**Product**
A tethered multirotor that carries a horn antenna probe through the near field of an antenna under test, outdoors.

**Who needs it and why**
- Antenna test crews now use cranes and scaffolds to survey large antennas.
- We are a young company. The first five craft must be at customers' sites within nine months, then 25 a year.

**Probe**
- Payload is 2.2 kg: an 8 to 12 GHz horn on WR-90 waveguide (UBR100 flange) and its radio.
- It looks horizontally forward, its mouth at least 550 mm ahead of the craft's centre.
- Heading must stay available near steel masts, where a magnetic compass errs.

**Ground station and tether (existing)**
- 400 V DC; hover may draw 3.5 kW. Short peaks reach 16 A.
- The tether is 7 mm thick, with two conductors, earth, a fibre and an aramid braid. It weighs 2 kg at the full height of 80 m.
- It may come taut under full thrust: 300 N.

**Size and mass**
- Turning rotors stay within a 2.2 m circle, to suit our landing platform.
- Two people carry it: at most 25 kg without tether.

**Flight and safety**
- Full thrust at least 1.5 times hover thrust, for gusts.
- If one motor fails, it lands under control.
- If ground power fails, it can hover for two minutes more.
- It takes a touchdown at 0.5 m/s with the motors off.
- The motors can be cut by radio independently of the autopilot, and by hand on the ground.

**Environment and service**
- Works in rain showers.
- Crews change the backup power source, the tether and damaged landing gear on site with hand tools.

**Cost**
- Build cost up to €20,000 each at 25 a year.
- Tooling up to €25,000 in all.

The designer's answer:

**What has to be lifted**

I size the drives for 25 kg in the air, with payload and 2 kg of tether. The probe hangs in front, so the lift isn't shared evenly. With three lifting points, each front one bears about 91 N and the rear one about 63 N. The other load cases are 165 N peak thrust at one lifting point, 300 N on the tether, and 45 N on the probe's tray (2.2 kg in a 2 g pull-up).

**A gap for the probe to look through**

Four single rotors are simplest, but losing one leaves the craft spinning. Six rotors in a flat ring would hover on less power. In a 2.2 m circle, though, their 0.73 m discs touch, so they close the front, and they need six arms.

I choose three arms, each with a coaxial pair of 740 mm rotors, 630 mm from the centre. The tips stay within 2.0 m. The front discs leave 1,091 − 740 = 351 mm between them. The tray is 169 mm wide and sits in that gap, with about 90 mm to the tips on each side. The horn can therefore lie level with the lower rotors, and the legs stay short.

**Keeping the rotors below the arms' resonance**

A shaking arm shakes the probe. The blades are steep, so the rotors turn slowly: an estimated 1,800 rpm in hover and 2,350 rpm (39 Hz) at full thrust. The arm's first mode must lie above that.

The tube is 40 mm in diameter, because it has to fit a 44 mm wide nacelle core. It is S355 steel with a 1.5 mm wall: EI = 210,000 × 33,700 = 7.1 × 10⁹ N mm². Two flat braces per arm hold it at 330 mm, which leaves 300 mm of overhang. With rigid supports and a 3.1 kg nacelle, k = 3EI / (300² × 442) = 533 N/mm, or 66 Hz. The same tube in aluminium would reach only 38 Hz, right at full-thrust speed. The body and joints also give, so I expect about 50 Hz in flight.

Stress is low: 165 N × 300 mm / 1,680 mm³ = 29 MPa at the collar, where S355 yields at 355 MPa. The tube's ends are bored out to 38 mm, where it bends least, to save mass.

**One spindle for two motors, an antenna and a leg**

Each nacelle has a milled core with a fixed hollow spindle through it, turned from 7075. The motors sit above and below. A satellite antenna stands on top, clear of the blades, and a leg hangs below. The antennas are 1.09 m apart, which gives a heading without the compass. The compass remains as a second source, on a mast.

The rotors are driven directly, because a gearbox would add mass and wear. A front rotor needs about 2.6 N m in hover and 4.4 N m at full thrust; the motor gives 3 rated and 5 peak. Hover takes 2.6 × 188 rad/s = 490 W at the shaft. If one front rotor fails, its partner needs an estimated 4.4 to 4.65 N m. That is above its rating but below its peak, so the craft has to land at once.

Each rotor runs on two 6804 bearings, clamped with matched spacers. The blades are glass-filled nylon, which creeps under a screw. Two metal bushes in each root carry the clamping force and locate the blade.

**Power, and losing it**

Two 3 kW converters turn 400 V into 48 V. Two 6-cell packs in series hold 2 × 22.2 × 5.6 = 249 Wh when full. The tether floats them at 47.4 V, where I count on 180 Wh: about three minutes at 3.5 kW. They also help out in full-thrust bursts, as each converter is set to draw at most 7.5 A from the station.

The control-link receiver opens the motor bus by its own wire. A button does the same on the ground, through two contacts on separate leads. On the roof, a hand would have to reach it through a 351 mm gap between turning discs, so it sits at the tray's front end, beside the horn.

**A body made of flat sheet and angle**

The electronics need a roof over them, so the body is a closed hexagon, 376 mm across the inside of its walls. Twelve identical angle rails join floor, roof and wall panels, and folded posts close the corners. Louvres cover the fan vents, the hatches have foam seals, and the floor has drains.

The tether pulls on a channel keel that spans the body. Taken as a beam between the two frame rails on which its ends rest, it sees 300 × 346 / 4 = 26 N m. At the section weakened by the cable hole that gives about 41 MPa.

**The probe and its tray**

The horn's mouth is 630 mm forward. The horn is printed in ABS and plated with 40 µm of copper, far more than the current's depth at 10 GHz. A machined or brazed horn would cost more. Two lugs and a strap hold it, with foam pads pressing it up into the strap.

**Landing**

Each leg is a sprung tube with 40 mm of travel, from 54 to 143 N, and about 35 N of O-ring friction. It absorbs 3.9 + 1.4 = 5.3 J. A front leg's share of the weight uses 91 N × 0.04 m = 3.6 J. The remaining 1.7 J stops 9.3 kg from 0.6 m/s. Beyond that, a rubber buffer takes over.

**Processes for 25 a year**

Carbon laminate for plates and tubes would bring the craft to about 18 kg, which I keep as the target mass. In aluminium, steel and nylon I estimate 20.7 kg. The limit allows that, and the cost aim and first delivery date favour metal.

- Plates and covers are laser-cut, and folded where needed, so each is one thickness with simple bends.
- Rails and keel are sawn from stock sections and drilled in jigs.
- Bells, carriers and spindles are turned; cores are milled.
- Blades are moulded. At 24 a craft, 600 a year justify two moulds, one for each hand.

Motors' active parts, bearings, converters, packs and avionics are bought.

**Cables, assembly and service**

All leads to the nacelles run inside the arms. The motor plugs sit in the stator carriers and are joined through the nacelle's open side before the inner cover slides in.

Assembly goes from floor and deck to walls, arms, nacelles and rotors, then tray, roof and tether. The braces' middle screws go in after the tray's, since the front ones would obstruct them. Packs lift out through roof hatches. A leg comes off with one cross bolt, and the tether's anchor and plug come out from below with four screws.

**Check against the brief**

- Payload 2.2 kg: lifted in hover at an estimated 2.6 of 3 N m; the tray's 45 N case is to be load-tested.
- Mouth 550 mm ahead: met, 630 mm. The horn is drawn level, but its tray is fixed, so it tilts with the craft in wind; how far, and what the measurement allows, is to be worked out.
- 8 to 12 GHz on WR-90: guide and flange holes fit, but the guide's standard band starts at 8.2 GHz; match and pattern are to be measured.
- Heading near steel: met in layout by three antennas; accuracy to be tested.
- 400 V, 3.5 kW hover, 16 A peaks: estimated 48 V × 70 A / 0.97 = 3.46 kW in hover, and 6,000 W / (0.97 × 400 V) = 15.5 A with both converters at full load. Both are close to the limit and leave out the voltage drop along the tether. Its 2 kg allow at most 1.4 mm² of copper per conductor, so at least 2 Ω there and back: that makes 3.6 kW or more in hover, which is missed, and would make 16.9 A or more in a peak. The converters' setting keeps peaks to 2 × 7.5 = 15 A and leaves the rest to the packs; it is to be tested. Of 3.5 kW, at most 3,500 − 8.75² × 2 = 3,347 W reach the craft, which hold up 25 × (3,347 / 3,464)^(2/3) = 24.4 kg. I estimate 20.7 + 2 = 22.7 kg in flight, but 24.9 kg with the whole payload on top. Hover needs a mass below the limit, to be worked out from the tether's measured resistance; carbon plates would cost more. To be tested.
- Tether 300 N: the keel holds, at 41 MPa of the 240 MPa or so at which 6061-T6 yields; the whole path, with rails, screws and potted braid, is to be pull-tested.
- 2.2 m circle: met, 2.0 m.
- 25 kg: estimated 20.7 kg, or 22.9 kg even if the whole payload comes on top; to be weighed. My own 18 kg target is missed.
- Thrust 1.5 times hover: estimated 1.7 for seconds, to be tested.
- One motor lost: not shown. 4.65 of 5 N m leaves 7% on an estimate, and the partner must keep that up while the craft comes down from as much as 80 m. Its heating is to be worked out, then tested; if it gets too hot, the motors must be stronger.
- Two minutes without ground power: estimated three, to be tested.
- Touchdown at 0.5 m/s: 0.6 m/s by calculation with all feet landing together. It relies on the friction, so it is to be tested.
- Two motor cut-offs: met in the wiring; their function is to be tested. The button at the tray's front end may colour the pattern. It is still only 555 − 370 = 185 mm from the front rotors' tips, which can cut a hand, so the reach is to be tried with the rotors at rest. The hazard stays open until a guard keeps hands off the discs.
- Rain: to be tested.
- Service on site: met with hand tools. The hatches' and the anchor's screws run in self-locking clinch nuts, because thread locker would have to be renewed each time, and if it were forgotten, the tether could drop on someone. The nuts' wear is to be tested.
- First craft in nine months: not yet scheduled. Stock sections and laser-cut sheet help; the blade moulds take longest.
- Cost and tooling: not costed. Metal plate, stock sections, the printed horn and only two moulds serve them.

Weak spots: the arm modes are calculated and need a tap test. The tray's front edge reaches 12 mm beyond the horn's mouth, below it, and may colour the pattern; if the measurement shows that, the edge must be cut back. The tray's wall screws lie close to the braces and need a hand key.

The model below still lacks the lower mass that hover needs, and the button's guard. I hold back its release for both, and until the motor's heating, the schedule and the costs are worked out. The mass I can settle once the tether is measured.

design.py (build123d, millimetres) builds the pieces and their assembly, and ends with product, the parts list, where each made piece names the folder of its shop programs. Its other words: bodies: what moves as one, the first standing still; joins: how the copies of a body hold; joints: a tree, each at 0 in the pose drawn; stops: copies that meet at the end of a range; springs: their two ends; cables: drawn only; order: each copy with the way it comes from, and how far; show: about six seconds of the product at work; yearly: how many are made in a year; spec: the ratings, loads, sizes and flows of such a product; drives: what moves each axis; tools: tool points with their payload; balances: it walks, flies, swims or balances. Part 1 of 3:

FILE: design.py
"""Tethered Y6 multirotor that carries a horn probe through an antenna's near field."""
import math
from collections import namedtuple

from build123d import *


# ---- Stock and screws
T_COVER, T_ROOF, T_PLATE, T_FRAME, T_BRACE, T_SINK = 0.91, 1.21, 1.52, 2.28, 4.76, 3.42  # sheet gauges
T_POST, T_PANEL, T_FLOOR, T_CHEEK = T_PLATE, T_ROOF, T_ROOF, T_ROOF
PITCH = {3: 0.5, 4: 0.7, 5: 0.8}
CLEAR = {3: 3.4, 4: 4.5, 5: 5.5}
ANGLE, ANGLE_WALL, ANGLE_LINE = 15, 3, 9  # aluminium angle, and its line of screws from the heel
EDGE_BREAK = 0.25  # chamfer along the cut edges of the plates that are too large to tumble
CLINCH_HOLE = {3: 4.2, 4: 5.4}  # for clinch nuts
GLUE, TUBE_GLUE = 0.05, 0.3  # play in a bonded seat: between machined faces, and on tube as drawn

# ---- Layout
ARM_Z = 410  # plane of the arms above the feet
REACH = 630  # centre to rotor axis
ARMS = {"rear": 90, "left": 210, "right": 330}  # as seen from in front of the horn
FRONT, VENTS = 270, (30, 150)  # the walls between the arms
BLADE_AT = {"rear": (68, 52), "left": (43, 48), "right": (70, 50)}  # upper and lower rotor, degrees from +x
LEG_TURN = {"rear": 0, "left": 0, "right": 270}  # where the thumb nut points, from the arm
STEM_TURN = {"rear": 0, "left": 0, "right": 180}  # where the antenna stem's screw points, from inboard
LAMP_COLOUR = {"rear": "white", "left": "green", "right": "red"}

# ---- Body
WALL_AT, WALL_H = 188, 124  # centre to the inside of a wall; floor to roof
CORNER = WALL_AT * math.tan(math.radians(30))
PLATE_AT = 190  # floor and roof cover the walls' edges
PANEL_W, POST_WING, POST_R = 164.4, 26, 2
WALL_SCREWS, POST_SCREW, SCREW_ROW = (-75, -25, 25, 75), 96, WALL_H / 2 - ANGLE_LINE
FLOOR_SCREWS, ROOF_SCREWS = (-90, -50, 0, 50, 90), (-90, 0, 90)
RAIL_L, RAIL_MITRE = 214, 30
BUSH_D = 10  # barbed snap bushes guard the leads that pass floor, roof, tray and spindles
GROMMET_HOLE, GROMMET_AT, STOP_GROMMET_AT = 12, (38, -25), (-38, -25)  # the leads of radio and stop button leave through the front wall
FAN, FAN_T, FAN_PITCH, FAN_BORE, FAN_HUB = 80, 25, 71.5, 76.4, 35  # standard 80 mm fan
VENT_SLOT, VENT_PITCH, VENT_SLOTS = 5, 7, 9
LOUVRE, LOUVRE_T, LOUVRE_PITCH, LOUVRE_SLATS = 84, 8, 8, 7  # keeps rain out of each vent
DRAIN_D, DRAIN_AT = 4, 192  # in each corner of the floor
PLATE_WINDOW, PLATE_WINDOW_AT = (16, 6), (77, 7)  # in the floor, under a converter's rating plate
MAIN_SWITCH_AT, BREATHER_AT = (98, 94), (100, 117)
KEEL_L, KEEL_W, KEEL_H, KEEL_WALL = 368, 30, 30, 2
KEEL_REST, KEEL_BEVEL = 11.5, 35  # its ends are stepped and rest on the frame rails
KEEL_SCREWS, KEEL_POSTS = (-164, 164), (-60, 40, 100)
ANCHOR_D, ANCHOR_H, ANCHOR_PILOT, ANCHOR_SHOULDER = 45, 9, 23, 3.5
ANCHOR_THREAD, ANCHOR_PITCH, ANCHOR_TOP = 20, 1, 13  # M20 x 1 for the shell of the tether's plug
ANCHOR_SCREWS = [(x, y) for x in (-7, 7) for y in (-16, 16)]
GLAND_D, GLAND_PITCH, GLAND_THREAD, TETHER_D = 12, 1.5, 8, 7  # M12 x 1.5 cable gland
CONE_TOP, CONE_H = 16, 11  # the tether's aramid braid is spread over a cone and potted in its seat
TIE_Z, TIE_TAIL = 303, 16  # cable tie on the tether
COUPLING_D, COUPLING_L, COUPLING_MATE = 22.6, 53, 14  # the tether's plug comes out through the floor with the anchor
SOCKET_D, SOCKET_H, SOCKET_SCREWS = 27, 40, [(0, -18), (0, 18)]  # its socket stays on the deck
EARTH_Y, TOOTH_T = 150, 0.5  # earth stud on the keel, and its toothed washer
BUTTON_AT, BUTTON_D, BUTTON_STROKE, SWITCH_L = (-71, -603), 12, 2, 20  # the stop button is at the tray's front end, away from the blades
BUTTON_BUSH = (-44, -603)  # its leads come up through the tray's floor
MAST_D, MAST_WALL, MAST_L = 17, 1, 178
MAST_SOCKET, MAST_GRIP = 21, 18
MAST_FLANGE, MAST_FLANGE_T, MAST_HEAD_SCREWS = 76, 3.5, 21
BEAM_X, BEAM_L, BEAM_SCREWS, MAST_SCREWS = 32, 340, (-164, -110, -55, 55, 110, 164), (-9, 9)  # two roof beams carry the mast
HATCH_X, HATCH_Y, HATCH_AT = (50, 145), (-55, 143), 162.5  # opening over the right pack; its corner follows the vent wall
HATCH_LAP, HATCH_ROW, SEAL_T, SEAL_SET = 10, 5.5, 1.5, 1  # lid and screws beyond the opening; foam seal, free and squeezed
COMPASS_D, COMPASS_H = 55, 9

# ---- Inside the body: length along x, width, height, places, pitch of the screws
Unit = namedtuple("Unit", "size at screws")
CONVERTER = Unit((120, 170, 32), [(-82, -10), (82, -10)], (100, 150))
COMPUTER = Unit((70, 48, 24), [(56, -140)], (58, 0))
RECEIVER = Unit((60, 44, 18), [(-78, 124)], (48, 0))
FIBRE_BOX = Unit((56, 44, 18), [(58, 124)], (44, 0))
ALTIMETER = Unit((54, 44, 20), [(0, -100)], (0, 28))
LINK = Unit((44, 26, 14), [(-58, -128)], (32, 0))
RESISTOR = Unit((50, 29, 15), [(-60, -157)], (39.7, 21.4))
FLOOR_BUSH, PORT_H = (-22, -134), 3
RADIO = Unit((100, 56, 22), [(0, -320)], (88, 0))
DECK_H, DECK_POSTS = 40, [(x, y) for x in (-109, 109) for y in (-103, 85)]
DECK_X, DECK_Y, DECK_LIP, DECK_R = 118, (-124, 118), 12, 2  # both long edges are folded up
DECK_WINDOWS = [(-62, -92, 46, 40), (62, -92, 46, 40), (0, -94, 44, 36)]  # under the power board
PACK, PACK_X, PACK_Y = (50, 150, 47), 77, 65
PACK_HANDLE = (10, 60, 23, 3)  # width, length, height and thickness
BELT_W, BELT_T, BELT_AT = 16, 1.2, (12, 104)
PILOT, PILOT_Y, FOAM_T = (94, 44, 22), 72, 6  # flight controller on its damping pad, over the keel
POWER_BOARD, POWER_Y, POWER_LIFT = (196, 100, 2), -72, 8
POWER_SCREWS = [*[(x, y) for x in (-93, 93) for y in (-45, 45)], (-36, 4), (36, 4)]
XT60_PITCH, XT30_PITCH = 7.2, 5  # contacts of XT60 and XT30 sockets
MOTOR_SOCKETS = {"left": [(-70, -43), (-42, -43)], "right": [(70, -43), (42, -43)], "rear": [(-14, -43), (14, -43)]}
PACK_PADS, CONVERTER_PADS, PAD_PITCH = [(-26, 42), (26, 42)], [(-12, 4), (12, 4)], 14  # their leads are soldered through the board
LEAD_SOCKETS = {"left fan": (-92, -30), "left lamps": (-92, -15), "rear lamps": (-92, 2), "fibre": (-92, 17), "computer": (-92, 30),
                "right fan": (92, -30), "right lamps": (92, -15), "main switch": (21, 15), "brake": (-79, -19),
                "stop A": (80, -20), "stop B": (71, -20), "link": (62, -20), "pilot A": (-48, 42), "pilot B": (-48, 24)}

# ---- Arm and braces
ARM_D, ARM_WALL, ARM_FROM = 40, 1.5, 186
ARM_END, ARM_SKIM = 39.7, (18, 84)  # both ends are turned to size, so far from root and tip
ARM_RELIEF, ARM_RELIEF_L = 38, (70, 76)  # and bored out, where the arm bends least
ARM_TAPER = 60  # from there the wall grows to its full thickness over this length
ARM_SEAT = ARM_END + 0.06
ROOT_FLANGE, ROOT_FLANGE_T, ROOT_HUB, ROOT_L, ROOT_BORE, ROOT_SCREWS = 66, 4.5, 48, 15, 35, 28  # the flange lies inside the wall
ROOT_PIN = 9  # the screw that clocks the arm, from the wall
COLLAR_AT, COLLAR_L, COLLAR_GAP = 330, 20, 1
COLLAR_EDGE = [(7, 31), (35, 8)]  # a quarter of its outline
COLLAR_SCREW, COLLAR_SEAT, COLLAR_SPOT = 25.5, 7, 6.35
BRACE_END, BRACE_W, BRACE_MID, BRACE_NOSE = 272, 16, 8, 9.5

# ---- Nacelle, from the rotor axis; x runs outward
CORE_IN, CORE_OUT, CORE_W, SEAT_Z = -98, 30, 44, 63
CORE_FLANGE, CORE_FLANGE_T, CORE_WINDOW, CORE_WEB, CORE_SLAB, CORE_R = 25, 6, 13.5, 2.5, 7, 6
SOCKET_END, JAW_SLOT = -16, 12
WAIST_FROM, WAIST_TO, WAIST_Z = -70, -30, 14  # the socket is cut away above and below
NOSE_POCKET, NOSE_DEPTH, COAX_WAY = 40, 14, 12.5
PIN_X, PIN_D, PIN_L = -81, 8, 43.6  # cross pin through core and arm
COVER_SCREW = 17
CARRIER_SCREWS = [(x, y) for x in (-20, 20) for y in (-16, 16)]
ARM_WINDOWS = [(-50, 20), (-74, 13)]  # place and diameter of the cable holes; the first passes an XT60 plug
CHEEK_TIP, CHEEK_TOP, CHEEK_NOSE, COVER_R = (-124, 57), (-28, 62), (58, 62), 1
COVER_W, COVER_FOOT, COVER_NOTCH = 46.4, 10.5, (25, 4)
LAMP_X, LAMP_D, LAMP_L = -98, 8, 18
LEAD_X, LEAD_PITCH, MOTOR_PLUG, MOTOR_SOCKET_H = -67, 6.3, (20.5, 8, 16), 10  # MR60 plug, potted in the stator carrier
LEAD_SLOT, LEAD_FORK = (MOTOR_PLUG[0] + 0.4, MOTOR_PLUG[1] + 0.4), 23  # its seat, and the inner cover's fork round it
SINK_FROM, SINK_L, SINK_LEAN, SINK_LOW, SINK_HIGH = -98, 100, 28, 21, 60
SINK_RIBS, SINK_GROOVE, SINK_DEPTH = 7, 1.6, 1.2
SINK_SCREWS, SINK_ROW = (-78, -22.5, 6), 39.5
ESC_X, ESC_T, PAD_T = -56.5, 2, 1  # motor controller on its thermal pad
ESC_EDGE = [(-40, -16), (38, -16), (38, 16), (-63, 16)]
ESC_PHASES, ESC_SUPPLY, ESC_SIGNAL = [(-10.5, -13), (3.5, -13), (17.5, -13)], [(3, 12.8), (10, 12.8)], (-36.5, -9)
CHANNEL_W, CHANNEL_H, CHANNEL_WALL, CHANNEL_BEVEL = 18, 9, 1.5, 35
SIDE_RAIL_FROM, SIDE_RAIL_TO, TAIL_TO = -110, 26, 172
TRIM_X, TRIM_D = 155, 18  # spaces the tail rails, and trims against the horn

# ---- Spindle, from the plane of the arms
SPINDLE_D, SPINDLE_SEAT, SPINDLE_END, SPINDLE_BORE = 22, 20, 16, 13
NUT_PITCH, THREAD_FROM, THREAD_TO, SPINDLE_TO = 1, 96, 104, 135
SPINDLE_NECK, NECK_RAMP = 16, 4  # it is waisted between its three seats in the core
STEM_SCREW_Z, LEG_BOLT_Z = 117, -119

# ---- Motor, from its seat on the core
DISC_D, DISC_H = 160, 17.3
BASE_T, BASE_PAD, PAD_D, RIM_WALL = 1.5, 3, 64, 1.5
BASE_DRAIN_D, BASE_DRAINS_AT = 8, (53, 72)  # rain leaves the carrier's dish and the trough under the windings on both sides of the nacelle
STATOR_Z, STACK, STATOR_BORE, STATOR_D, TEETH, COIL_END = 4.5, 8, 120, 146, 36, 2.2
STATOR_WALL, STATOR_LEDGE = 2, 1.5
MAGNET_Z, MAGNET_H, MAGNET_OD, MAGNET_ID, POLES = 4, 9, 156, 147, 42
BELL_FACE, BELL_GROOVE = 15.5, (10, 0.9, 0.4)
BELL_RECESS, BELL_EYE, BELL_EYES_AT = (72, 102, 3.2), 16, 27  # a ring pocket and holes between the blades lighten it
BEARING_Z, BEARING_D, BEARING_W, BEARING_GAP = 16.5, 32, 7, 4  # two 6804 bearings
BEARING_SEAT = BEARING_D - 0.02  # N7: the turning outer rings are pressed in
BEARING_INNER, BEARING_LIP = 23.8, 29
HUB_D, HUB_TOP = 37, BEARING_Z + 2 * BEARING_W + BEARING_GAP
BLADE_SEAT, SEAT_D, CAP_T, CAP_D = 24, 72, 2.5, 42
WINDOWS, WINDOW_IN, WINDOW_OUT, SPOKE_W, WINDOW_R = 8, 38, 72, 6, 6
NUT_AF, NUT_H = 24, 5

# ---- Blade: radius, chord, pitch, thickness
ROOT_FROM, ROOT_T, BLADES = 19, 4.5, 4
UPPER_ROWS = [(40, 30, 0, ROOT_T), (62, 34, 7, 4.5), (88, 44, 16, 4.3), (118, 54, 21, 4.1), (155, 58, 20.5, 3.9), (200, 55, 18, 3.5),
              (245, 50, 16, 3.1), (288, 43, 14.5, 2.7), (324, 36, 13, 2.3), (352, 28, 11.5, 2), (370, 16, 10, 1.6)]
LOWER_PITCH = (0, 7, 16, 22, 22.5, 20.5, 18.5, 16.5, 14.5, 12, 10)  # steeper, so that it turns no faster in the upper rotor's wake
LOWER_ROWS = [(radius, chord, pitch, thick) for (radius, chord, _, thick), pitch in zip(UPPER_ROWS, LOWER_PITCH)]
BLADE_BOLTS, CAMBER = [(27, -8), (27, 8)], 0.04
SLEEVE_SEAT, SLEEVE_BORE, SLEEVE_SPIGOT = 7, CLEAR[4], 2  # two bushes in each root take the screws' force and locate it in the bell
SLEEVE_SLOT = 7.6  # the leading bush sits in a slot that points at the other's round seat, and takes up the moulding's scatter
SLEEVE_D, BLADE_HOLE = SLEEVE_SEAT - 0.02, SLEEVE_SEAT - 0.1
EDGE_LAND = 0.7  # blunt edges, which a mould fills

# ---- Antenna cup, from the spindle's top
CUP_D, CUP_NECK, CUP_CONE, CUP_H = 78, 2, 32, 35
CUP_SPIGOT, CUP_BORE, CUP_ROOM, CUP_SCREWS, CUP_SEAT = 25, 5, 49, 29.5, 27
CUP_INSERT = 6  # from the axis to the face of its threaded insert
DOME_D, DOME_H = 66, 23
MMCX_D, MMCX_L, MMCX_AT, COAX_LOOP = 3.6, 11, (-6, 0, -3), 16  # the antenna's plug passes cup and spindle; its lead has a slack turn in the cup

# ---- Leg
LEG_D, LEG_BORE, LEG_L = 18, 16, 180
STRUT_D, STRUT_WALL, STRUT_L = 15, 1, 194
STROKE, OVERRUN, STOP_PIN, STOP_Z = 40, 8, 3, 190  # the slot outlasts the stroke by more than the bump stop can give
PLUG_HEAD, PLUG_L = 2, 10
BAND_T, BAND_W, BAND_Z = 0.4, 10, 128  # slide tape guides the strut in the leg tube's lower end
PISTON_D, PISTON_H, PISTON_STEM = 15.8, 14, 8  # guides its upper end
RING_BORE, RING_CORD, RING_FLOOR, RING_GROOVE, RINGS_AT = 12.5, 2, 12.6, 2.5, (2.5, 9)  # two O-rings damp it with 35 N of friction
BUMP_D, BUMP_H, BUMP_STUD = 12, 15, 8
SPRING_SEAT, SPRING_PILOT, SEAT_PIN = (12.5, 8), (7.8, 4), 4.5  # the stop pin passes through it
FOOT_D, FOOT_SOLE, FOOT_RIM, FOOT_BOSS, FOOT_H, FOOT_FLOOR = 72, 44, (8.5, 10.5), 22, 19, 8
SPRING_D, SPRING_WIRE, SPRING_COILS, SPRING_PRELOAD = 12, 1.8, 44, 24  # 2.2 N/mm, 54 to 143 N, captive in the strut
STRUT_Z = FOOT_FLOOR + PLUG_HEAD
SPRING_Z = STRUT_Z + PLUG_L
SPRING_L = STOP_Z - SEAT_PIN - SPRING_Z

# ---- Tray and horn: y from the centre, negative forward, z above the feet
TRAY_X, TRAY_Z, TRAY_BACK, TRAY_NOSE = 82, 228, -283, [(-608, 82), (-642, 60)]
TRAY_SIDE = [(-598, TRAY_Z), (TRAY_BACK, TRAY_Z), (-222, 332), (-190.5, 348), (-190.5, 463), (-222, 463), (-535, 253), (-588, 253)]
TRAY_WINDOW = [(-466, 253), (-304, 253), (-250, 321), (-228, 357), (-228, 418)]
TRAY_RAIL_Y, TRAY_RAIL_L, TRAY_FLOOR_SCREWS, TRAY_SIDE_SCREWS = -440, 304, (-140, 0, 140), range(-128, 129, 32)
TRAY_POST_SCREWS, TRAY_HOLD = (-38, 0, 38), 50  # strap and horn lugs stand TRAY_HOLD from the rail's middle
HORN_PAD, HORN_PAD_X, HORN_LIFT = (20, 25, 20), 48, 14  # foam, squeezed by 30 %, presses the horn up into its strap
HORN, HORN_L, HORN_WALL, HORN_MOUTH_Y = 120, 275, 1.3, -630
HORN_R = 2  # sharp corners lift off the print bed
GUIDE, GUIDE_L, HORN_BACK = (22.86, 10.16), 14, 2.4  # WR-90 waveguide
HORN_RIM = 22  # the flare runs from the guide to the mouth, 0.2 of a wavelength out of phase at 10 GHz, and joins the box over this length
FLANGE, FLANGE_SCREWS, FLANGE_BOSS = 41.4, (31, 32.5), 8  # UBR100 flange
SMA_AT = (0, GUIDE[1] / 2 + 11, 21)  # mouth of the adapter's socket
LUG_X, LUG_D, LUG_L, LUG_LIFT = 71, 21, 108, 30
STRAP_W, STRAP_T, STRAP_R, STRAP_FOOT = 30, 1.5, 3.8, 78.5
TRAY_TOP = TRAY_Z + T_FLOOR
HORN_Z = TRAY_TOP + HORN_LIFT + HORN / 2
HORN_BACK_Y = HORN_MOUTH_Y + HORN_L
LUG_FOOT = TRAY_TOP + ANGLE_WALL + LUG_LIFT - HORN_Z

ON = (Align.CENTER, Align.CENTER, Align.MIN)
UNDER = (Align.CENTER, Align.CENTER, Align.MAX)
UP, DOWN, EAST, WEST, NORTH, SOUTH = (0, 0, 1), (0, 0, -1), (1, 0, 0), (-1, 0, 0), (0, 1, 0), (0, -1, 0)


# ================================================================ features
Drilled = namedtuple("Drilled", "at along d depth kind", defaults=["plain"])  # kind: plain, reamed, tapped or blind (tapped)


def polar(radius, degrees):
    return radius * math.cos(math.radians(degrees)), radius * math.sin(math.radians(degrees))


def circle_of(radius, count, first=0):
    return [polar(radius, first + 360 * k / count) for k in range(count)]


def grid(pitch, centre=(0, 0)):
    return sorted({(centre[0] + i * pitch[0] / 2, centre[1] + j * pitch[1] / 2) for i in (-1, 1) for j in (-1, 1)})


def screws_of(*units):
    return [spot for unit in units for at in unit.at for spot in grid(unit.screws, at)]


def round_wall(along):
    """Screws of floor or roof, in all six frame rails."""
    return [tuple(Vector(WALL_AT - ANGLE_LINE, v).rotate(Axis.Z, a))[:2] for a in range(30, 390, 60) for v in along]


def bore(holes):
    """Drills the part in hand; a blind thread has three pitches of core hole under it."""
    threads = [Drilled(h.at, h.along, h.d - PITCH[h.d], h.depth + 3 * PITCH[h.d]) for h in holes if h.kind == "blind"]
    for series in filter(None, (holes, threads)):
        add([Solid.make_cylinder(h.d / 2, h.depth, Plane(h.at, z_dir=h.along)) for h in series], mode=Mode.SUBTRACT)


def pierce(spots, d):
    with Locations(*spots):
        Circle(d / 2, mode=Mode.SUBTRACT)


def outline(points, radii=0, plane=Plane.XY):
    """A polygon with one radius for all corners, or one for each."""
    area = sum(a[0] * b[1] - a[1] * b[0] for a, b in zip(points, points[1:] + points[:1]))
    corners = list(zip(points, radii if isinstance(radii, list) else [radii] * len(points)))[::1 if area > 0 else -1]
    with BuildSketch(plane) as shape:
        Polygon(*[point for point, _ in corners], align=None)
        for point, radius in corners:
            if radius:
                fillet(shape.vertices().sort_by_distance(point)[0], radius)
    return shape.sketch


def folded(path, t, r):
    """Section in x and z of a sheet that lies to the left of a path, bent with the inner radius r."""
    ways = [(Vector(b) - Vector(a)).normalized() for a, b in zip(path, path[1:])]
    far, near_r, far_r = [], [], []
    for point, a, b in zip(path, ways[:1] + ways, ways + ways[-1:]):
        shift = (a + b) * (t / (1 + a.dot(b)))
        far.append((point[0] - shift.Y, point[1] + shift.X))
        turn = a.cross(b).Z
        near_r.append(0 if abs(turn) < 1e-9 else r + t * (turn > 0))
        far_r.append(0 if abs(turn) < 1e-9 else r + t * (turn < 0))
    return outline(path + far[::-1], near_r + far_r[::-1], Plane.XZ)


def section(outside, inside=None):
    """Half section of a turned piece: diameters and heights, both from the bottom up."""
    inside = inside or [(0, outside[0][1]), (0, outside[-1][1])]
    return outline([(d / 2, z) for d, z in outside + inside[::-1]], plane=Plane.XZ)


def angle_section():
    return outline([(0, 0), (ANGLE, 0), (ANGLE, ANGLE_WALL), (ANGLE_WALL, ANGLE_WALL), (ANGLE_WALL, ANGLE), (0, ANGLE)], plane=Plane.YZ)


def channel_section(w, h, wall, plane=Plane.YZ):
    half = [(w / 2, 0), (w / 2, h), (w / 2 - wall, h), (w / 2 - wall, wall)]
    return outline(half + [(-y, z) for y, z in half[::-1]], plane=plane)


def tube_section(d, wall, length):
    return section([(d, 0), (d, length)], [(d - 2 * wall, 0), (d - 2 * wall, length)])


def both_sides(upper):
    return upper + [(x, -y) for x, y in upper[::-1]]


# ================================================================ body
KEEL_BOLTS = [(0, y) for y in KEEL_SCREWS + KEEL_POSTS]
RESISTOR_SCREWS = screws_of(RESISTOR)[1:3]


def make_floor():
    with BuildPart() as floor:
        with BuildSketch() as plate:
            RegularPolygon(PLATE_AT, 6, major_radius=False)
            fillet(plate.vertices(), POST_R + T_POST)
            pierce(round_wall(FLOOR_SCREWS) + screws_of(CONVERTER, COMPUTER, RECEIVER, FIBRE_BOX, ALTIMETER, LINK), CLEAR[3])
            pierce(ANCHOR_SCREWS + DECK_POSTS + KEEL_BOLTS + [(0, EARTH_Y)], CLEAR[4])
            pierce(RESISTOR_SCREWS, CLINCH_HOLE[3])
            pierce([(0, 0)], ANCHOR_PILOT + 0.3)
            pierce([FLOOR_BUSH], BUSH_D)
            pierce([MAIN_SWITCH_AT, BREATHER_AT], BUTTON_D + 0.2)
            pierce(circle_of(DRAIN_AT, 6), DRAIN_D)
            with Locations(PLATE_WINDOW_AT):
                RectangleRounded(*PLATE_WINDOW, 1, mode=Mode.SUBTRACT)
        extrude(amount=T_FLOOR)
    return floor.part


def hatch_edge(beyond):
    """Corners of the right hatch's opening, or of a line so far outside it."""
    (x0, x1), (y0, y1) = [(low - beyond, high + beyond) for low, high in (HATCH_X, HATCH_Y)]
    slant, (cos, sin) = HATCH_AT + beyond, polar(1, VENTS[0])
    return [(x0, y0), (x1, y0), (x1, (slant - x1 * cos) / sin), ((slant - y1 * sin) / cos, y1), (x0, y1)]


def hatch_screws():
    """One at each corner, and so many spaces along each edge."""
    corners = hatch_edge(HATCH_ROW)
    return [(a[0] + (b[0] - a[0]) * k / spaces, a[1] + (b[1] - a[1]) * k / spaces)
            for a, b, spaces in zip(corners, corners[1:] + corners[:1], (2, 2, 1, 1, 3)) for k in range(spaces)]


def on_side(side, spots):
    return [(side * x, y) for x, y in spots]


HATCH_SCREWS = hatch_screws()
HATCH_NUTS = on_side(-1, HATCH_SCREWS) + HATCH_SCREWS
MAST_FOOT_SCREWS = [(x, y) for x in (-BEAM_X, BEAM_X) for y in MAST_SCREWS]
ROOF_BEAM_SCREWS = [(x, y) for x in (-BEAM_X, BEAM_X) for y in BEAM_SCREWS]
ROOF_EDGE_SCREWS = round_wall(ROOF_SCREWS) + grid((2 * FLOOR_SCREWS[-2], 2 * (WALL_AT - ANGLE_LINE)))  # four more at the beams' ends


def make_roof():
    with BuildPart() as roof:
        with BuildSketch() as plate:
            RegularPolygon(PLATE_AT, 6, major_radius=False)
            fillet(plate.vertices(), POST_R + T_POST)
            pierce(ROOF_EDGE_SCREWS + ROOF_BEAM_SCREWS + MAST_FOOT_SCREWS, CLEAR[3])
            pierce(HATCH_NUTS, CLINCH_HOLE[3])
            for side in (-1, 1):
                add(outline(on_side(side, hatch_edge(0)), 4), mode=Mode.SUBTRACT)
            pierce([(0, 0)], BUSH_D + 0.3)  # clears the snap bush of the mast foot
        extrude(amount=T_ROOF)
    return roof.part


def make_hatch():
    with BuildPart() as hatch:
        with BuildSketch():
            add(outline(hatch_edge(HATCH_LAP), HATCH_LAP - HATCH_ROW))
            pierce(HATCH_SCREWS, CLEAR[3])
        extrude(amount=T_COVER)
    return hatch.part


def make_hatch_seal():
    with BuildPart() as seal:
        with BuildSketch():
            add(outline(hatch_edge(HATCH_LAP), HATCH_LAP - HATCH_ROW))
            add(outline(hatch_edge(0), 4), mode=Mode.SUBTRACT)
            pierce(HATCH_SCREWS, CLEAR[3])
        extrude(amount=SEAL_T)
    return seal.part


ROOF_BEAM_HOLES = [Drilled((x, ANGLE_LINE, 0), UP, 3, ANGLE_WALL, "tapped") for x in BEAM_SCREWS + MAST_SCREWS]


def make_roof_beam():
    with BuildPart() as beam:
        extrude(angle_section(), amount=BEAM_L / 2, both=True)
        bore(ROOF_BEAM_HOLES)
    return beam.part


FRAME_RAIL_HOLES = [*[Drilled((x, ANGLE_LINE, 0), UP, 3, ANGLE_WALL, "tapped") for x in FLOOR_SCREWS],
                    *[Drilled((x, 0, ANGLE_LINE), NORTH, 3, ANGLE_WALL, "tapped") for x in WALL_SCREWS],
                    *[Drilled((x, 0, ANGLE_LINE), NORTH, CLINCH_HOLE[4], ANGLE_WALL) for x in (-POST_SCREW, POST_SCREW)]]


def make_frame_rail():
    with BuildPart() as rail:
        extrude(angle_section(), amount=RAIL_L / 2, both=True)
        for end in (-1, 1):  # mitres
            split(bisect_by=Plane((end * RAIL_L / 2, 0, 0), z_dir=(-end * polar(1, RAIL_MITRE)[0], -polar(1, RAIL_MITRE)[1], 0)))
        bore(FRAME_RAIL_HOLES)
    return rail.part


POST_PATH = [(-POST_WING, 0), (0, 0), polar(POST_WING, -60)]
POST_HOLE = CORNER - POST_SCREW


def make_corner_post():
    x, z = polar(POST_HOLE, -60)
    normal = (polar(1, 30)[0], 0, polar(1, 30)[1])
    with BuildPart() as post:
        extrude(folded(POST_PATH, T_POST, POST_R), amount=WALL_H / 2, both=True)
        bore([Drilled((-POST_HOLE, 0, 0), UP, CLINCH_HOLE[4], T_POST)])
        for y in (-SCREW_ROW, SCREW_ROW):
            bore([Drilled((-POST_HOLE, y, 0), UP, CLEAR[4], T_POST), Drilled((x, y, z), normal, CLEAR[4], T_POST)])
    return post.part


PANEL_SCREWS = [(x, y) for x in WALL_SCREWS for y in (-SCREW_ROW, SCREW_ROW)]


def make_arm_panel():
    with BuildPart() as panel:
        with BuildSketch():
            Rectangle(PANEL_W, WALL_H)
            pierce(PANEL_SCREWS + circle_of(ROOT_SCREWS, 4, 45), CLEAR[3])
            pierce([(0, 0)], ROOT_HUB + 0.3)
        extrude(amount=T_PANEL)
    return panel.part


def make_front_panel():
    with BuildPart() as panel:
        with BuildSketch():
            Rectangle(PANEL_W, WALL_H)
            pierce(PANEL_SCREWS, CLEAR[3])
            pierce([GROMMET_AT, STOP_GROMMET_AT], GROMMET_HOLE)
        extrude(amount=T_COVER)
    return panel.part


def make_vent_panel():
    with BuildPart() as panel:
        with BuildSketch():
            Rectangle(PANEL_W, WALL_H)
            pierce(PANEL_SCREWS, CLEAR[3])
            pierce(grid((FAN_PITCH, FAN_PITCH)), CLEAR[5])
            for k in range(VENT_SLOTS):  # the slots are the fan's finger guard
                y = (k - VENT_SLOTS // 2) * VENT_PITCH
                with Locations((0, y)):
                    SlotOverall(2 * round(math.sqrt((FAN_BORE / 2) ** 2 - y * y)), VENT_SLOT, mode=Mode.SUBTRACT)
        extrude(amount=T_COVER)
    return panel.part


KEEL_NUTS = ANCHOR_SCREWS + [(0, y) for y in KEEL_SCREWS]
KEEL_HOLES = [Drilled((0, 0, 0), UP, ANCHOR_PILOT + 0.5, KEEL_WALL),
              *[Drilled((y, 0, 0), UP, CLEAR[4], KEEL_WALL) for y in (*KEEL_POSTS, EARTH_Y)],
              *[Drilled((y, x, 0), UP, CLINCH_HOLE[4], KEEL_WALL) for x, y in KEEL_NUTS],
              *[Drilled((y, 0, 0), UP, CLEAR[3], KEEL_WALL) for _, y in screws_of(ALTIMETER)]]


def make_keel():
    lean = polar(1, KEEL_BEVEL)
    with BuildPart() as keel:
        extrude(channel_section(KEEL_W, KEEL_H, KEEL_WALL), amount=KEEL_L / 2, both=True)
        for end in (-1, 1):
            split(bisect_by=Plane((end * KEEL_L / 2, 0, 0), z_dir=(-end * lean[0], 0, -lean[1])))
        with GridLocations(KEEL_L, 0, 2, 1):
            Box(2 * KEEL_REST, KEEL_W, ANGLE_WALL, align=ON, mode=Mode.SUBTRACT)
        bore(KEEL_HOLES)
    return keel.part


ANCHOR_OUT = [(ANCHOR_D - 2, -ANCHOR_H), (ANCHOR_D, 1 - ANCHOR_H), (ANCHOR_D, 0), (ANCHOR_PILOT, 0), (ANCHOR_PILOT, ANCHOR_SHOULDER - 0.5), (ANCHOR_PILOT - 1, ANCHOR_SHOULDER),
              (ANCHOR_THREAD, ANCHOR_SHOULDER), (ANCHOR_THREAD, ANCHOR_TOP - 0.6), (ANCHOR_THREAD - 1.2, ANCHOR_TOP)]
ANCHOR_IN = [(GLAND_D, -ANCHOR_H), (GLAND_D, ANCHOR_TOP - CONE_H), (CONE_TOP, ANCHOR_TOP)]
ANCHOR_HOLES = [Drilled((x, y, 0), DOWN, CLEAR[4], ANCHOR_H) for x, y in ANCHOR_SCREWS]


def make_tether_anchor():
    with BuildPart() as anchor:
        revolve(section(ANCHOR_OUT, ANCHOR_IN), Axis.Z)
        bore(ANCHOR_HOLES)
    return anchor.part


CONE_OUT = [(GLAND_D - GLUE, 0), (CONE_TOP - GLUE, CONE_H)]  # seated as if the braid had no thickness
CONE_IN = [(TETHER_D + 0.2, 0), (TETHER_D + 0.2, CONE_H)]


def make_tether_cone():
    with BuildPart() as cone:
        revolve(section(CONE_OUT, CONE_IN), Axis.Z)
    return cone.part


DECK_PATH = [(-DECK_X, DECK_LIP), (-DECK_X, 0), (DECK_X, 0), (DECK_X, DECK_LIP)]
DECK_L, DECK_MID = DECK_Y[1] - DECK_Y[0], sum(DECK_Y) / 2
DECK_SCREWS = DECK_POSTS + [(0, y) for y in KEEL_POSTS]
BOARD_POSTS = [(x, y + POWER_Y) for x, y in POWER_SCREWS]


def deck_openings():
    """From the deck's middle."""
    with BuildSketch() as openings:
        with Locations((0, -DECK_MID)):
            for spots, d in ((DECK_SCREWS, CLEAR[4]), (BOARD_POSTS, CLEAR[3]), (SOCKET_SCREWS, CLINCH_HOLE[3]), ([(0, 0)], COUPLING_D + 1.4)):
                with Locations(*spots):
                    Circle(d / 2)
            for x, y, w, l in DECK_WINDOWS:
                with Locations((x, y)):
                    RectangleRounded(w, l, 8)
            with Locations(*[(side * PACK_X + edge * (PACK[0] / 2 + 1.5), y) for side in (-1, 1) for edge in (-1, 1) for y in BELT_AT]):
                RectangleRounded(3, BELT_W + 3, 1)  # slots for the packs' straps
    return openings.sketch


def make_deck():
    with BuildPart() as deck:
        extrude(folded(DECK_PATH, T_PLATE, DECK_R), amount=DECK_L / 2, both=True)
        extrude(deck_openings(), amount=T_PLATE, dir=UP, mode=Mode.SUBTRACT)
    return deck.part


def make_damping_pad():
    with BuildPart() as pad:
        with BuildSketch():
            RectangleRounded(PILOT[0] - 6, PILOT[1] - 6, 4)
            pierce([(y - PILOT_Y, 0) for y in KEEL_POSTS[1:]], 10)  # clears the deck's screws
        extrude(amount=FOAM_T)
    return pad.part


def make_power_board():
    with BuildPart() as board:
        with BuildSketch():
            RectangleRounded(*POWER_BOARD[:2], 3)
            pierce(POWER_SCREWS, 3.2)
            pierce([spot for at in PACK_PADS + CONVERTER_PADS for spot in grid((PAD_PITCH, 0), at)], 4.4)
        extrude(amount=POWER_BOARD[2])
    return board.part


def mast_end(flange, t):
    """Outside and inside of a flange with a socket for the mast."""
    top, seat = t + MAST_GRIP, MAST_D + TUBE_GLUE
    return ([(flange, 0), (flange, t - 1), (flange - 2, t), (MAST_SOCKET, t), (MAST_SOCKET, top - 0.5), (MAST_SOCKET - 1, top)],
            [(BUSH_D, 0), (BUSH_D, t), (seat, t), (seat, top - 0.5), (seat + 1, top)])


MAST_FOOT, MAST_HEAD = mast_end(MAST_FLANGE, MAST_FLANGE_T), mast_end(COMPASS_D, 3)
MAST_FOOT_HOLES = [Drilled((x, y, 0), UP, CLEAR[3], MAST_FLANGE_T) for x, y in MAST_FOOT_SCREWS]
MAST_HEAD_HOLES = [Drilled((x, y, 0), UP, CLEAR[3], 3) for x, y in circle_of(MAST_HEAD_SCREWS, 3)]


def make_mast_foot():
    with BuildPart() as foot:
        revolve(section(*MAST_FOOT), Axis.Z)
        bore(MAST_FOOT_HOLES)
    return foot.part


def make_mast_head():
    with BuildPart() as head:
        revolve(section(*MAST_HEAD), Axis.Z)
        bore(MAST_HEAD_HOLES)
    return head.part


def make_mast():
    with BuildPart() as mast:
        revolve(tube_section(MAST_D, MAST_WALL, MAST_L), Axis.Z)
    return mast.part


# ================================================================ arm
ARM_L = REACH + SOCKET_END - ARM_FROM
ARM_OUT = [(ARM_END - 1, 0), (ARM_END, 0.5), (ARM_END, ARM_SKIM[0]), (ARM_D, ARM_SKIM[0] + 1),
           (ARM_D, ARM_L - ARM_SKIM[1] - 1), (ARM_END, ARM_L - ARM_SKIM[1]), (ARM_END, ARM_L - 0.5), (ARM_END - 1, ARM_L)]
ARM_IN = [(ARM_RELIEF, 0), (ARM_RELIEF, ARM_RELIEF_L[0]), (ARM_D - 2 * ARM_WALL, ARM_RELIEF_L[0] + ARM_TAPER),
          (ARM_D - 2 * ARM_WALL, ARM_L - ARM_RELIEF_L[1] - ARM_TAPER), (ARM_RELIEF, ARM_L - ARM_RELIEF_L[1]), (ARM_RELIEF, ARM_L)]
ARM_HOLES = [Drilled((ARM_D / 2, 0, WALL_AT + ROOT_PIN - ARM_FROM), WEST, 4.2, 3),
             Drilled((0, -ARM_D / 2, REACH + PIN_X - ARM_FROM), NORTH, PIN_D + 0.1, ARM_D),
             *[Drilled((ARM_D / 2, 0, REACH + x - ARM_FROM), WEST, d, ARM_D) for x, d in ARM_WINDOWS]]


def make_arm():
    with BuildPart() as arm:
        revolve(section(ARM_OUT, ARM_IN), Axis.Z)
        bore(ARM_HOLES)
    return arm.part


ROOT_OUT = [(ROOT_FLANGE, -ROOT_FLANGE_T), (ROOT_FLANGE, 0), (ROOT_HUB, 0), (ROOT_HUB, ROOT_L - 0.6), (ROOT_HUB - 1.2, ROOT_L)]
ROOT_IN = [(ROOT_BORE, -ROOT_FLANGE_T), (ROOT_BORE, ARM_FROM - WALL_AT), (ARM_SEAT, ARM_FROM - WALL_AT), (ARM_SEAT, ROOT_L - 0.8), (ARM_SEAT + 1.6, ROOT_L)]
ROOT_HOLES = [*[Drilled((x, y, -ROOT_FLANGE_T), UP, 3, ROOT_FLANGE_T, "tapped") for x, y in circle_of(ROOT_SCREWS, 4, 45)],
              Drilled((0, -ROOT_HUB / 2, ROOT_PIN), NORTH, 4, 4.5, "tapped")]


def make_root_socket():
    with BuildPart() as socket:
        revolve(section(ROOT_OUT, ROOT_IN), Axis.Z)
        bore(ROOT_HOLES)
    return socket.part


BRACE_WAY = (*polar(1, 60), 0)  # the braces lie in the planes of the walls beside the arm
BRACE_SEAT = tuple(Vector(WALL_AT + T_POST, -BRACE_END).rotate(Axis.Z, 60) - Vector(COLLAR_AT, 0))
COLLAR_HOLES = [Drilled((0, COLLAR_GAP / 2, COLLAR_SCREW), NORTH, CLEAR[3], COLLAR_SEAT),
                Drilled((0, COLLAR_GAP / 2, -COLLAR_SCREW), NORTH, 3, 16, "tapped"),
                Drilled(BRACE_SEAT, tuple(-Vector(BRACE_WAY)), 5, 12, "tapped")]


def collar_profile():
    with BuildSketch(Plane.YZ) as profile:
        add(outline(both_sides([(COLLAR_GAP / 2, COLLAR_EDGE[0][1]), *COLLAR_EDGE])))
        Circle(ARM_D / 2, mode=Mode.SUBTRACT)
    return profile.sketch


def make_collar_half():
    with BuildPart() as half:
        extrude(collar_profile(), amount=COLLAR_L / 2, both=True)
        split(bisect_by=Plane(BRACE_SEAT, z_dir=BRACE_WAY), keep=Keep.BOTTOM)
        bore(COLLAR_HOLES + [Drilled((0, COLLAR_SEAT, COLLAR_SCREW), NORTH, COLLAR_SPOT, 15)])
    return half.part


def make_brace():
    span, eyes = BRACE_END - POST_SCREW, [(0, -SCREW_ROW), (0, 0), (0, SCREW_ROW)]
    with BuildPart() as brace:
        with BuildSketch() as plate:
            for _, y in eyes:
                with Locations(Location((span / 2, y / 2), math.degrees(math.atan2(-y, span)))):
                    SlotCenterToCenter(math.hypot(span, y), BRACE_W if y else BRACE_MID)
            Circle(BRACE_W / 2)
            with Locations((span, 0)):
                Circle(BRACE_NOSE)
            fillet([v for v in plate.vertices() if span / 2 < v.X < span - 2 * BRACE_NOSE], 1)  # the two forks
            pierce(eyes, CLEAR[4])
            pierce([(span, 0)], CLEAR[5])
        extrude(amount=T_BRACE)
    return brace.part


PIN_OUT = [(PIN_D - 0.85, -PIN_L / 2), (PIN_D - 0.05, 0.4 - PIN_L / 2), (PIN_D - 0.05, PIN_L / 2 - 0.4), (PIN_D - 0.85, PIN_L / 2)]
PIN_HOLES = [Drilled((0, 0, end * PIN_L / 2), (0, 0, -end), 5, 11, "blind") for end in (1, -1)]


def make_arm_pin():
    with BuildPart() as pin:
        revolve(section(PIN_OUT), Axis.Z)
        bore(PIN_HOLES)
    return pin.part


# ================================================================ nacelle
HALF = CORE_W / 2
WEB_X, FLANGE_Z = CORE_WINDOW + CORE_WEB, SEAT_Z - CORE_FLANGE_T
COVER_SCREWS = grid((2 * COVER_SCREW, 2 * COVER_SCREW))
CORE_SIDE_HOLES = [Drilled((PIN_X, HALF, 0), SOUTH, PIN_D, CORE_W, "reamed"), *[Drilled((0, s * HALF, 0), (0, -s, 0), 5, 12, "tapped") for s in (1, -1)]]
CORE_SEAT_HOLES = [Drilled((x, y, s * SEAT_Z), (0, 0, -s), 4, CORE_FLANGE_T + 2, "tapped") for s in (1, -1) for x, y in CARRIER_SCREWS]
CORE_END_HOLES = [Drilled((x, y, z), way, 3, 7, "blind") for x, way in ((CORE_IN, EAST), (CORE_OUT, WEST)) for y, z in COVER_SCREWS]
SPINDLE_WAY = Drilled((0, 0, SEAT_Z), DOWN, SPINDLE_D, 2 * SEAT_Z, "reamed")


def core_profile():
    """Socket and nose in the middle, and on two webs a seat for each motor."""
    upper = [(CORE_IN, HALF), (WAIST_FROM, HALF), (WAIST_FROM, WAIST_Z), (WAIST_TO, WAIST_Z), (WAIST_TO, HALF),
             (-WEB_X, HALF), (-WEB_X, FLANGE_Z), (-CORE_FLANGE, FLANGE_Z), (-CORE_FLANGE, SEAT_Z),
             (CORE_FLANGE, SEAT_Z), (CORE_FLANGE, FLANGE_Z), (WEB_X, FLANGE_Z), (WEB_X, HALF), (CORE_OUT, HALF)]
    with BuildSketch(Plane.XZ) as profile:
        add(outline(both_sides(upper), [CORE_R * (abs(x) == WEB_X or abs(z) == WAIST_Z) for x, z in both_sides(upper)]))
        with GridLocations(0, FLANGE_Z + CORE_SLAB, 1, 2):
            RectangleRounded(2 * CORE_WINDOW, FLANGE_Z - CORE_SLAB, CORE_R, mode=Mode.SUBTRACT)
    return profile.sketch


def make_core():
    with BuildPart() as core:
        extrude(core_profile(), amount=HALF, both=True)
        bore([SPINDLE_WAY, Drilled((CORE_IN, 0, 0), EAST, ARM_SEAT, SOCKET_END - CORE_IN),
              Drilled((SOCKET_END, 0, 0), EAST, COAX_WAY, -SOCKET_END), Drilled((CORE_OUT, 0, 0), WEST, NOSE_POCKET, NOSE_DEPTH)])
        with Locations(Plane((CORE_IN, 0, 0), z_dir=EAST)):
            Cone(ARM_SEAT / 2 + 0.6, ARM_SEAT / 2, 0.6, align=ON, mode=Mode.SUBTRACT)
        with Locations(Pos(0, 0, SEAT_Z), Pos(0, 0, -SEAT_Z) * Rot(180, 0, 0)):
            Cone(SPINDLE_D / 2, SPINDLE_D / 2 + 0.5, 0.5, align=UNDER, mode=Mode.SUBTRACT)
        with BuildSketch():  # the slot parts the socket into two jaws and lets the cables out
            with Locations((CORE_IN, 0)):
                Rectangle(WAIST_FROM + CORE_R - CORE_IN, JAW_SLOT, align=(Align.MIN, Align.CENTER))
        extrude(amount=HALF, both=True, mode=Mode.SUBTRACT)
        bore(CORE_SIDE_HOLES + CORE_SEAT_HOLES + CORE_END_HOLES)
    return core.part


def make_cheek():
    edge = both_sides([(CORE_IN, HALF), CHEEK_TIP, CHEEK_TOP, CHEEK_NOSE, (CORE_OUT, HALF)])
    with BuildPart() as cheek:
        with BuildSketch():
            add(outline(edge, [1.2 * (abs(y) > HALF) * (x != CHEEK_TOP[0]) for x, y in edge]))
            pierce([(PIN_X, 0), (0, 0)], CLEAR[5])
            pierce([(x, y) for x in SINK_SCREWS for y in (-SINK_ROW, SINK_ROW)], CLEAR[3])
        extrude(amount=T_CHEEK)
    return cheek.part


SINK_EDGE = [(SINK_FROM, SINK_LOW), (SINK_FROM + SINK_L, SINK_LOW), (SINK_FROM + SINK_L + SINK_LEAN, SINK_HIGH), (SINK_FROM + SINK_LEAN, SINK_HIGH)]
SINK_GROOVES = [[(x + k * SINK_L / SINK_RIBS, y) for x, y in (SINK_EDGE[0], SINK_EDGE[3])] for k in range(1, SINK_RIBS)]

def make_left_heat_sink():
    with BuildPart() as sink:
        extrude(outline(SINK_EDGE, 1), amount=T_SINK)
        with BuildSketch(Plane.XY.offset(T_SINK)):
            for a, b in SINK_GROOVES:
                with Locations(Location((Vector(a) + Vector(b)) / 2, math.degrees(math.atan2(b[1] - a[1], b[0] - a[0])))):
                    Rectangle(math.dist(a, b) + 5, SINK_GROOVE)
        extrude(amount=-SINK_DEPTH, mode=Mode.SUBTRACT)
        bore([Drilled((x, SINK_ROW, 0), UP, 3, T_SINK, "tapped") for x in SINK_SCREWS])
    return sink.part


def make_right_heat_sink():
    with BuildPart() as sink:
        add(make_left_heat_sink())
        mirror(about=Plane.XZ, mode=Mode.REPLACE)
    return sink.part


ESC_SCREWS = [(x - ESC_X, 0) for x in SINK_SCREWS[:2]]


def make_motor_controller():
    with BuildPart() as board:
        with BuildSketch():
            add(outline(ESC_EDGE, 3))
            pierce(ESC_SCREWS, 3.2)
        extrude(amount=ESC_T)
    return board.part


def make_thermal_pad():
    with BuildPart() as pad:
        with BuildSketch():
            add(outline(ESC_EDGE, 3))
            pierce(ESC_SCREWS, CLEAR[3])
        extrude(amount=PAD_T)
    return pad.part


NOSE_PATH = both_sides([(CHEEK_NOSE[0] - 0.7, CHEEK_NOSE[1] - 1), (CORE_OUT, HALF)])


def make_nose_cover():
    with BuildPart() as cover:
        extrude(folded(NOSE_PATH, T_COVER, COVER_R), amount=COVER_W / 2, both=True)
        bore([Drilled((CORE_OUT, y, z), EAST, CLEAR[3], T_COVER) for y, z in COVER_SCREWS])
    return cover.part


INNER_PATH = [(CORE_IN, COVER_FOOT), (CORE_IN, HALF), CHEEK_TIP, CHEEK_TOP]
ARM_GAP = ARM_D + 1


def on_inner_cover(leg, run):
    """The plane on the inside of one of the inner cover's three legs, so far along it."""
    (x0, z0), (x1, z1) = INNER_PATH[leg:leg + 2]
    way = Vector(x1 - x0, 0, z1 - z0).normalized()
    return Plane(Vector(x0, 0, z0) + way * run, x_dir=way, z_dir=(-way.Z, 0, way.X))


def cover_openings():
    """For the lamp, and a fork that slides round the motor's plug, from the inner cover's tip."""
    with BuildSketch() as openings:
        with Locations((LAMP_X - CHEEK_TIP[0], 0)):
            Circle(LAMP_D / 2 + 0.1)
        with Locations((LEAD_X - MOTOR_PLUG[1] / 2 - 1.5 - CHEEK_TIP[0], 0)):
            RectangleRounded(CHEEK_TOP[0] - LEAD_X + 12, LEAD_FORK, 4, align=(Align.MIN, Align.CENTER))
    return openings.sketch


def make_inner_cover():
    with BuildPart() as cover:
        extrude(folded(INNER_PATH, T_COVER, COVER_R), amount=COVER_W / 2, both=True)
        bore([Drilled((CORE_IN, y, COVER_SCREW), WEST, CLEAR[3], T_COVER) for y in (-COVER_SCREW, COVER_SCREW)])
        bore([Drilled((CORE_IN, 0, 0), WEST, ARM_GAP, T_COVER)])
        with BuildSketch(on_inner_cover(1, COVER_NOTCH[1])):  # the arm's notch runs through the bend and drains the nacelle
            Rectangle(16, COVER_NOTCH[0], align=(Align.MAX, Align.CENTER))
        extrude(amount=8, both=True, mode=Mode.SUBTRACT)
        with BuildSketch(on_inner_cover(2, 0)):
            add(cover_openings())
        extrude(amount=T_COVER, mode=Mode.SUBTRACT)
    return cover.part


def rail_holes(*places):
    return [Drilled((x, 0, 0), UP, CLEAR[5], CHANNEL_WALL) for x in places]


SIDE_RAIL_HOLES, TAIL_RAIL_HOLES = rail_holes(PIN_X, 0), rail_holes(PIN_X, 0, TRIM_X)


def nacelle_rail(end, holes):
    lean = polar(1, CHANNEL_BEVEL)
    with BuildPart() as rail:
        extrude(channel_section(CHANNEL_W, CHANNEL_H, CHANNEL_WALL, Plane.YZ.offset(SIDE_RAIL_FROM)), amount=end - SIDE_RAIL_FROM)
        split(bisect_by=Plane((SIDE_RAIL_FROM, 0, 0), z_dir=(lean[0], 0, -lean[1])))
        split(bisect_by=Plane((end, 0, 0), z_dir=(-lean[0], 0, -lean[1])))
        bore(holes)
    return rail.part


def make_side_rail():
    return nacelle_rail(SIDE_RAIL_TO, SIDE_RAIL_HOLES)


def make_tail_rail():
    return nacelle_rail(TAIL_TO, TAIL_RAIL_HOLES)


TRIM_END = HALF + T_CHEEK
TRIM_OUT = [(TRIM_D - 1, -TRIM_END), (TRIM_D, 0.5 - TRIM_END), (TRIM_D, TRIM_END - 0.5), (TRIM_D - 1, TRIM_END)]
TRIM_HOLES = [Drilled((0, 0, end * TRIM_END), (0, 0, -end), 5, 10, "blind") for end in (1, -1)]


def make_trim_weight():
    with BuildPart() as weight:
        revolve(section(TRIM_OUT), Axis.Z)
        bore(TRIM_HOLES)
    return weight.part


SPINDLE_HALF = [(SPINDLE_D - 0.03, SEAT_Z - 0.6), (SPINDLE_D - 1.03, SEAT_Z - 0.1), (SPINDLE_SEAT, SEAT_Z - 0.1), (SPINDLE_SEAT, THREAD_TO - 0.7),
                (SPINDLE_SEAT - 1.4, THREAD_TO), (SPINDLE_END - 0.06, THREAD_TO), (SPINDLE_END - 0.06, SPINDLE_TO - 0.4), (SPINDLE_END - 0.86, SPINDLE_TO)]
SPINDLE_WAIST = [(SPINDLE_HALF[0][0], CORE_SLAB), (SPINDLE_NECK, CORE_SLAB + NECK_RAMP), (SPINDLE_NECK, FLANGE_Z - NECK_RAMP), (SPINDLE_HALF[0][0], FLANGE_Z)]
SPINDLE_OUT = [(d, -z) for d, z in (SPINDLE_WAIST + SPINDLE_HALF)[::-1]] + SPINDLE_WAIST + SPINDLE_HALF
SPINDLE_HOLES = [Drilled((0, SPINDLE_D / 2, 0), SOUTH, 5.2, SPINDLE_D),  # the rail screws' tips clock it
                 Drilled((-SPINDLE_D / 2, 0, 0), EAST, BUSH_D, 9),  # the antenna cable enters
                 Drilled((-SPINDLE_END / 2, 0, STEM_SCREW_Z), EAST, CLEAR[3], SPINDLE_END),
                 Drilled((SPINDLE_END / 2, 0, LEG_BOLT_Z), WEST, 4.2, SPINDLE_END), Drilled((0, SPINDLE_END / 2, LEG_BOLT_Z), SOUTH, 4.2, SPINDLE_END)]


def make_spindle():
    with BuildPart() as spindle:
        revolve(section(SPINDLE_OUT, [(SPINDLE_BORE, -SPINDLE_TO), (SPINDLE_BORE, SPINDLE_TO)]), Axis.Z)
        bore(SPINDLE_HOLES)
    return spindle.part


# ================================================================ motor and rotor
STATOR_SEAT = STATOR_BORE - GLUE
CARRIER_WALL, CARRIER_LEDGE, CARRIER_RIM = STATOR_SEAT - 2 * STATOR_WALL, STATOR_SEAT + 2 * STATOR_LEDGE, DISC_D - 2 * RIM_WALL
CARRIER_IN = [(SPINDLE_SEAT + 0.83, 0), (SPINDLE_SEAT + 0.03, 0.4), (SPINDLE_SEAT + 0.03, BEARING_Z)]
CARRIER_DRAINS = [spot for radius in BASE_DRAINS_AT for spot in circle_of(radius, 2, 90)]


def make_stator_carrier():
    wall, ledge, rim, top = CARRIER_WALL, CARRIER_LEDGE, CARRIER_RIM, STATOR_Z + STACK
    with BuildPart() as carrier:
        revolve(section([(DISC_D, 0), (DISC_D, BASE_PAD), (rim, BASE_PAD), (rim, BASE_T), (ledge, BASE_T), (ledge, STATOR_Z), (STATOR_SEAT, STATOR_Z),
                         (STATOR_SEAT, top - 0.4), (STATOR_SEAT - 0.8, top), (wall, top), (wall, BASE_T), (PAD_D, BASE_T), (PAD_D, BASE_PAD),
                         (BEARING_INNER, BASE_PAD), (BEARING_INNER, BEARING_Z)], CARRIER_IN), Axis.Z)
        bore([Drilled((x, y, 0), UP, CLEAR[4], BASE_PAD) for x, y in CARRIER_SCREWS])
        with BuildSketch():
            with Locations((LEAD_X, 0)):
                SlotOverall(*LEAD_SLOT, rotation=90)
        extrude(amount=BASE_T, mode=Mode.SUBTRACT)
        bore([Drilled((x, y, 0), UP, BASE_DRAIN_D, BASE_T) for x, y in CARRIER_DRAINS])
    return carrier.part


MAGNET_SEAT = MAGNET_OD + GLUE
BELL_OUT = [(DISC_D - 0.8, MAGNET_Z), (DISC_D, MAGNET_Z + 0.4), (DISC_D, DISC_H - 0.8), (DISC_D - 1.6, DISC_H), (SEAT_D, BLADE_SEAT), (HUB_D, BLADE_SEAT),
            (HUB_D, HUB_TOP - 0.5), (HUB_D - 1, HUB_TOP)]
BELL_MOUTH = [(MAGNET_SEAT + 0.8, MAGNET_Z), (MAGNET_SEAT, MAGNET_Z + 0.4), (MAGNET_SEAT, MAGNET_Z + MAGNET_H), (MAGNET_OD - 3, MAGNET_Z + MAGNET_H),
              (MAGNET_OD - 3, BELL_FACE), (BEARING_LIP, BELL_FACE)]
BELL_HUB = [(BEARING_LIP, BEARING_Z), (BEARING_SEAT, BEARING_Z), (BEARING_SEAT, HUB_TOP - 0.4), (BEARING_SEAT + 0.8, HUB_TOP)]
ROTOR_BOLTS = [tuple(Vector(spot).rotate(Axis.Z, 360 * k / BLADES))[:2] for k in range(BLADES) for spot in BLADE_BOLTS]
ROTOR_HOLES = [Drilled((x, y, BELL_FACE), UP, 4, BLADE_SEAT - BELL_FACE, "tapped") for x, y in ROTOR_BOLTS]
BELL_EYES = [Drilled((x, y, BELL_FACE), UP, BELL_EYE, BLADE_SEAT - BELL_FACE) for x, y in circle_of(BELL_EYES_AT, BLADES, 180 / BLADES)]


def bell_window():
    """One of the cooling windows, between two spokes."""
    with BuildSketch() as window:
        Circle(WINDOW_OUT)
        Circle(WINDOW_IN, mode=Mode.SUBTRACT)
        for turn, side in ((0, Align.MIN), (360 / WINDOWS, Align.MAX)):
            with Locations(Rot(0, 0, turn) * Pos(0, SPOKE_W / 2 * (-1 if turn else 1))):
                Rectangle(2 * DISC_D, DISC_D, align=(Align.CENTER, side), mode=Mode.INTERSECT)
        fillet(window.vertices(), WINDOW_R)
    return window.sketch


def bush_slots():
    """The seats of the blades' leading bushes."""
    with BuildSketch() as slots:
        with PolarLocations(0, BLADES):
            with Locations(BLADE_BOLTS[1]):
                SlotOverall(SLEEVE_SLOT, SLEEVE_SEAT, rotation=90)
    return slots.sketch


def make_bell():
    z, width, depth = BELL_GROOVE
    with BuildPart() as bell:
        revolve(section(BELL_OUT, BELL_MOUTH + BELL_HUB), Axis.Z)
        revolve(section([(DISC_D, z), (DISC_D, z + width)], [(DISC_D - 2 * depth, z), (DISC_D - 2 * depth, z + width)]), Axis.Z, mode=Mode.SUBTRACT)
        with BuildSketch(Plane.XY.offset(BELL_FACE)):
            with PolarLocations(0, WINDOWS):
                add(bell_window())
        extrude(amount=BLADE_SEAT - BELL_FACE, mode=Mode.SUBTRACT)
        with BuildSketch(Plane.XY.offset(BELL_FACE)):
            Circle(BELL_RECESS[1] / 2)
            Circle(BELL_RECESS[0] / 2, mode=Mode.SUBTRACT)
        extrude(amount=BELL_RECESS[2], mode=Mode.SUBTRACT)
        bore(ROTOR_HOLES + BELL_EYES)
        bore([Drilled((x, y, BLADE_SEAT), DOWN, SLEEVE_SEAT, SLEEVE_SPIGOT) for x, y in ROTOR_BOLTS[::2]])
        with BuildSketch(Plane.XY.offset(BLADE_SEAT)):
            add(bush_slots())
        extrude(amount=-SLEEVE_SPIGOT, mode=Mode.SUBTRACT)
    return bell.part


CAP_Z = BLADE_SEAT + ROOT_T
CAP_ROOM = HUB_TOP - CAP_Z  # the cap seats on the blades' bushes, and its lip clamps the bearings' outer rings
CAP_OUT = [(SEAT_D, 0), (SEAT_D, CAP_T - 1), (SEAT_D - 2, CAP_T), (CAP_D, CAP_T), (CAP_D, CAP_ROOM + 0.8), (CAP_D - 2, CAP_ROOM + 1.8)]
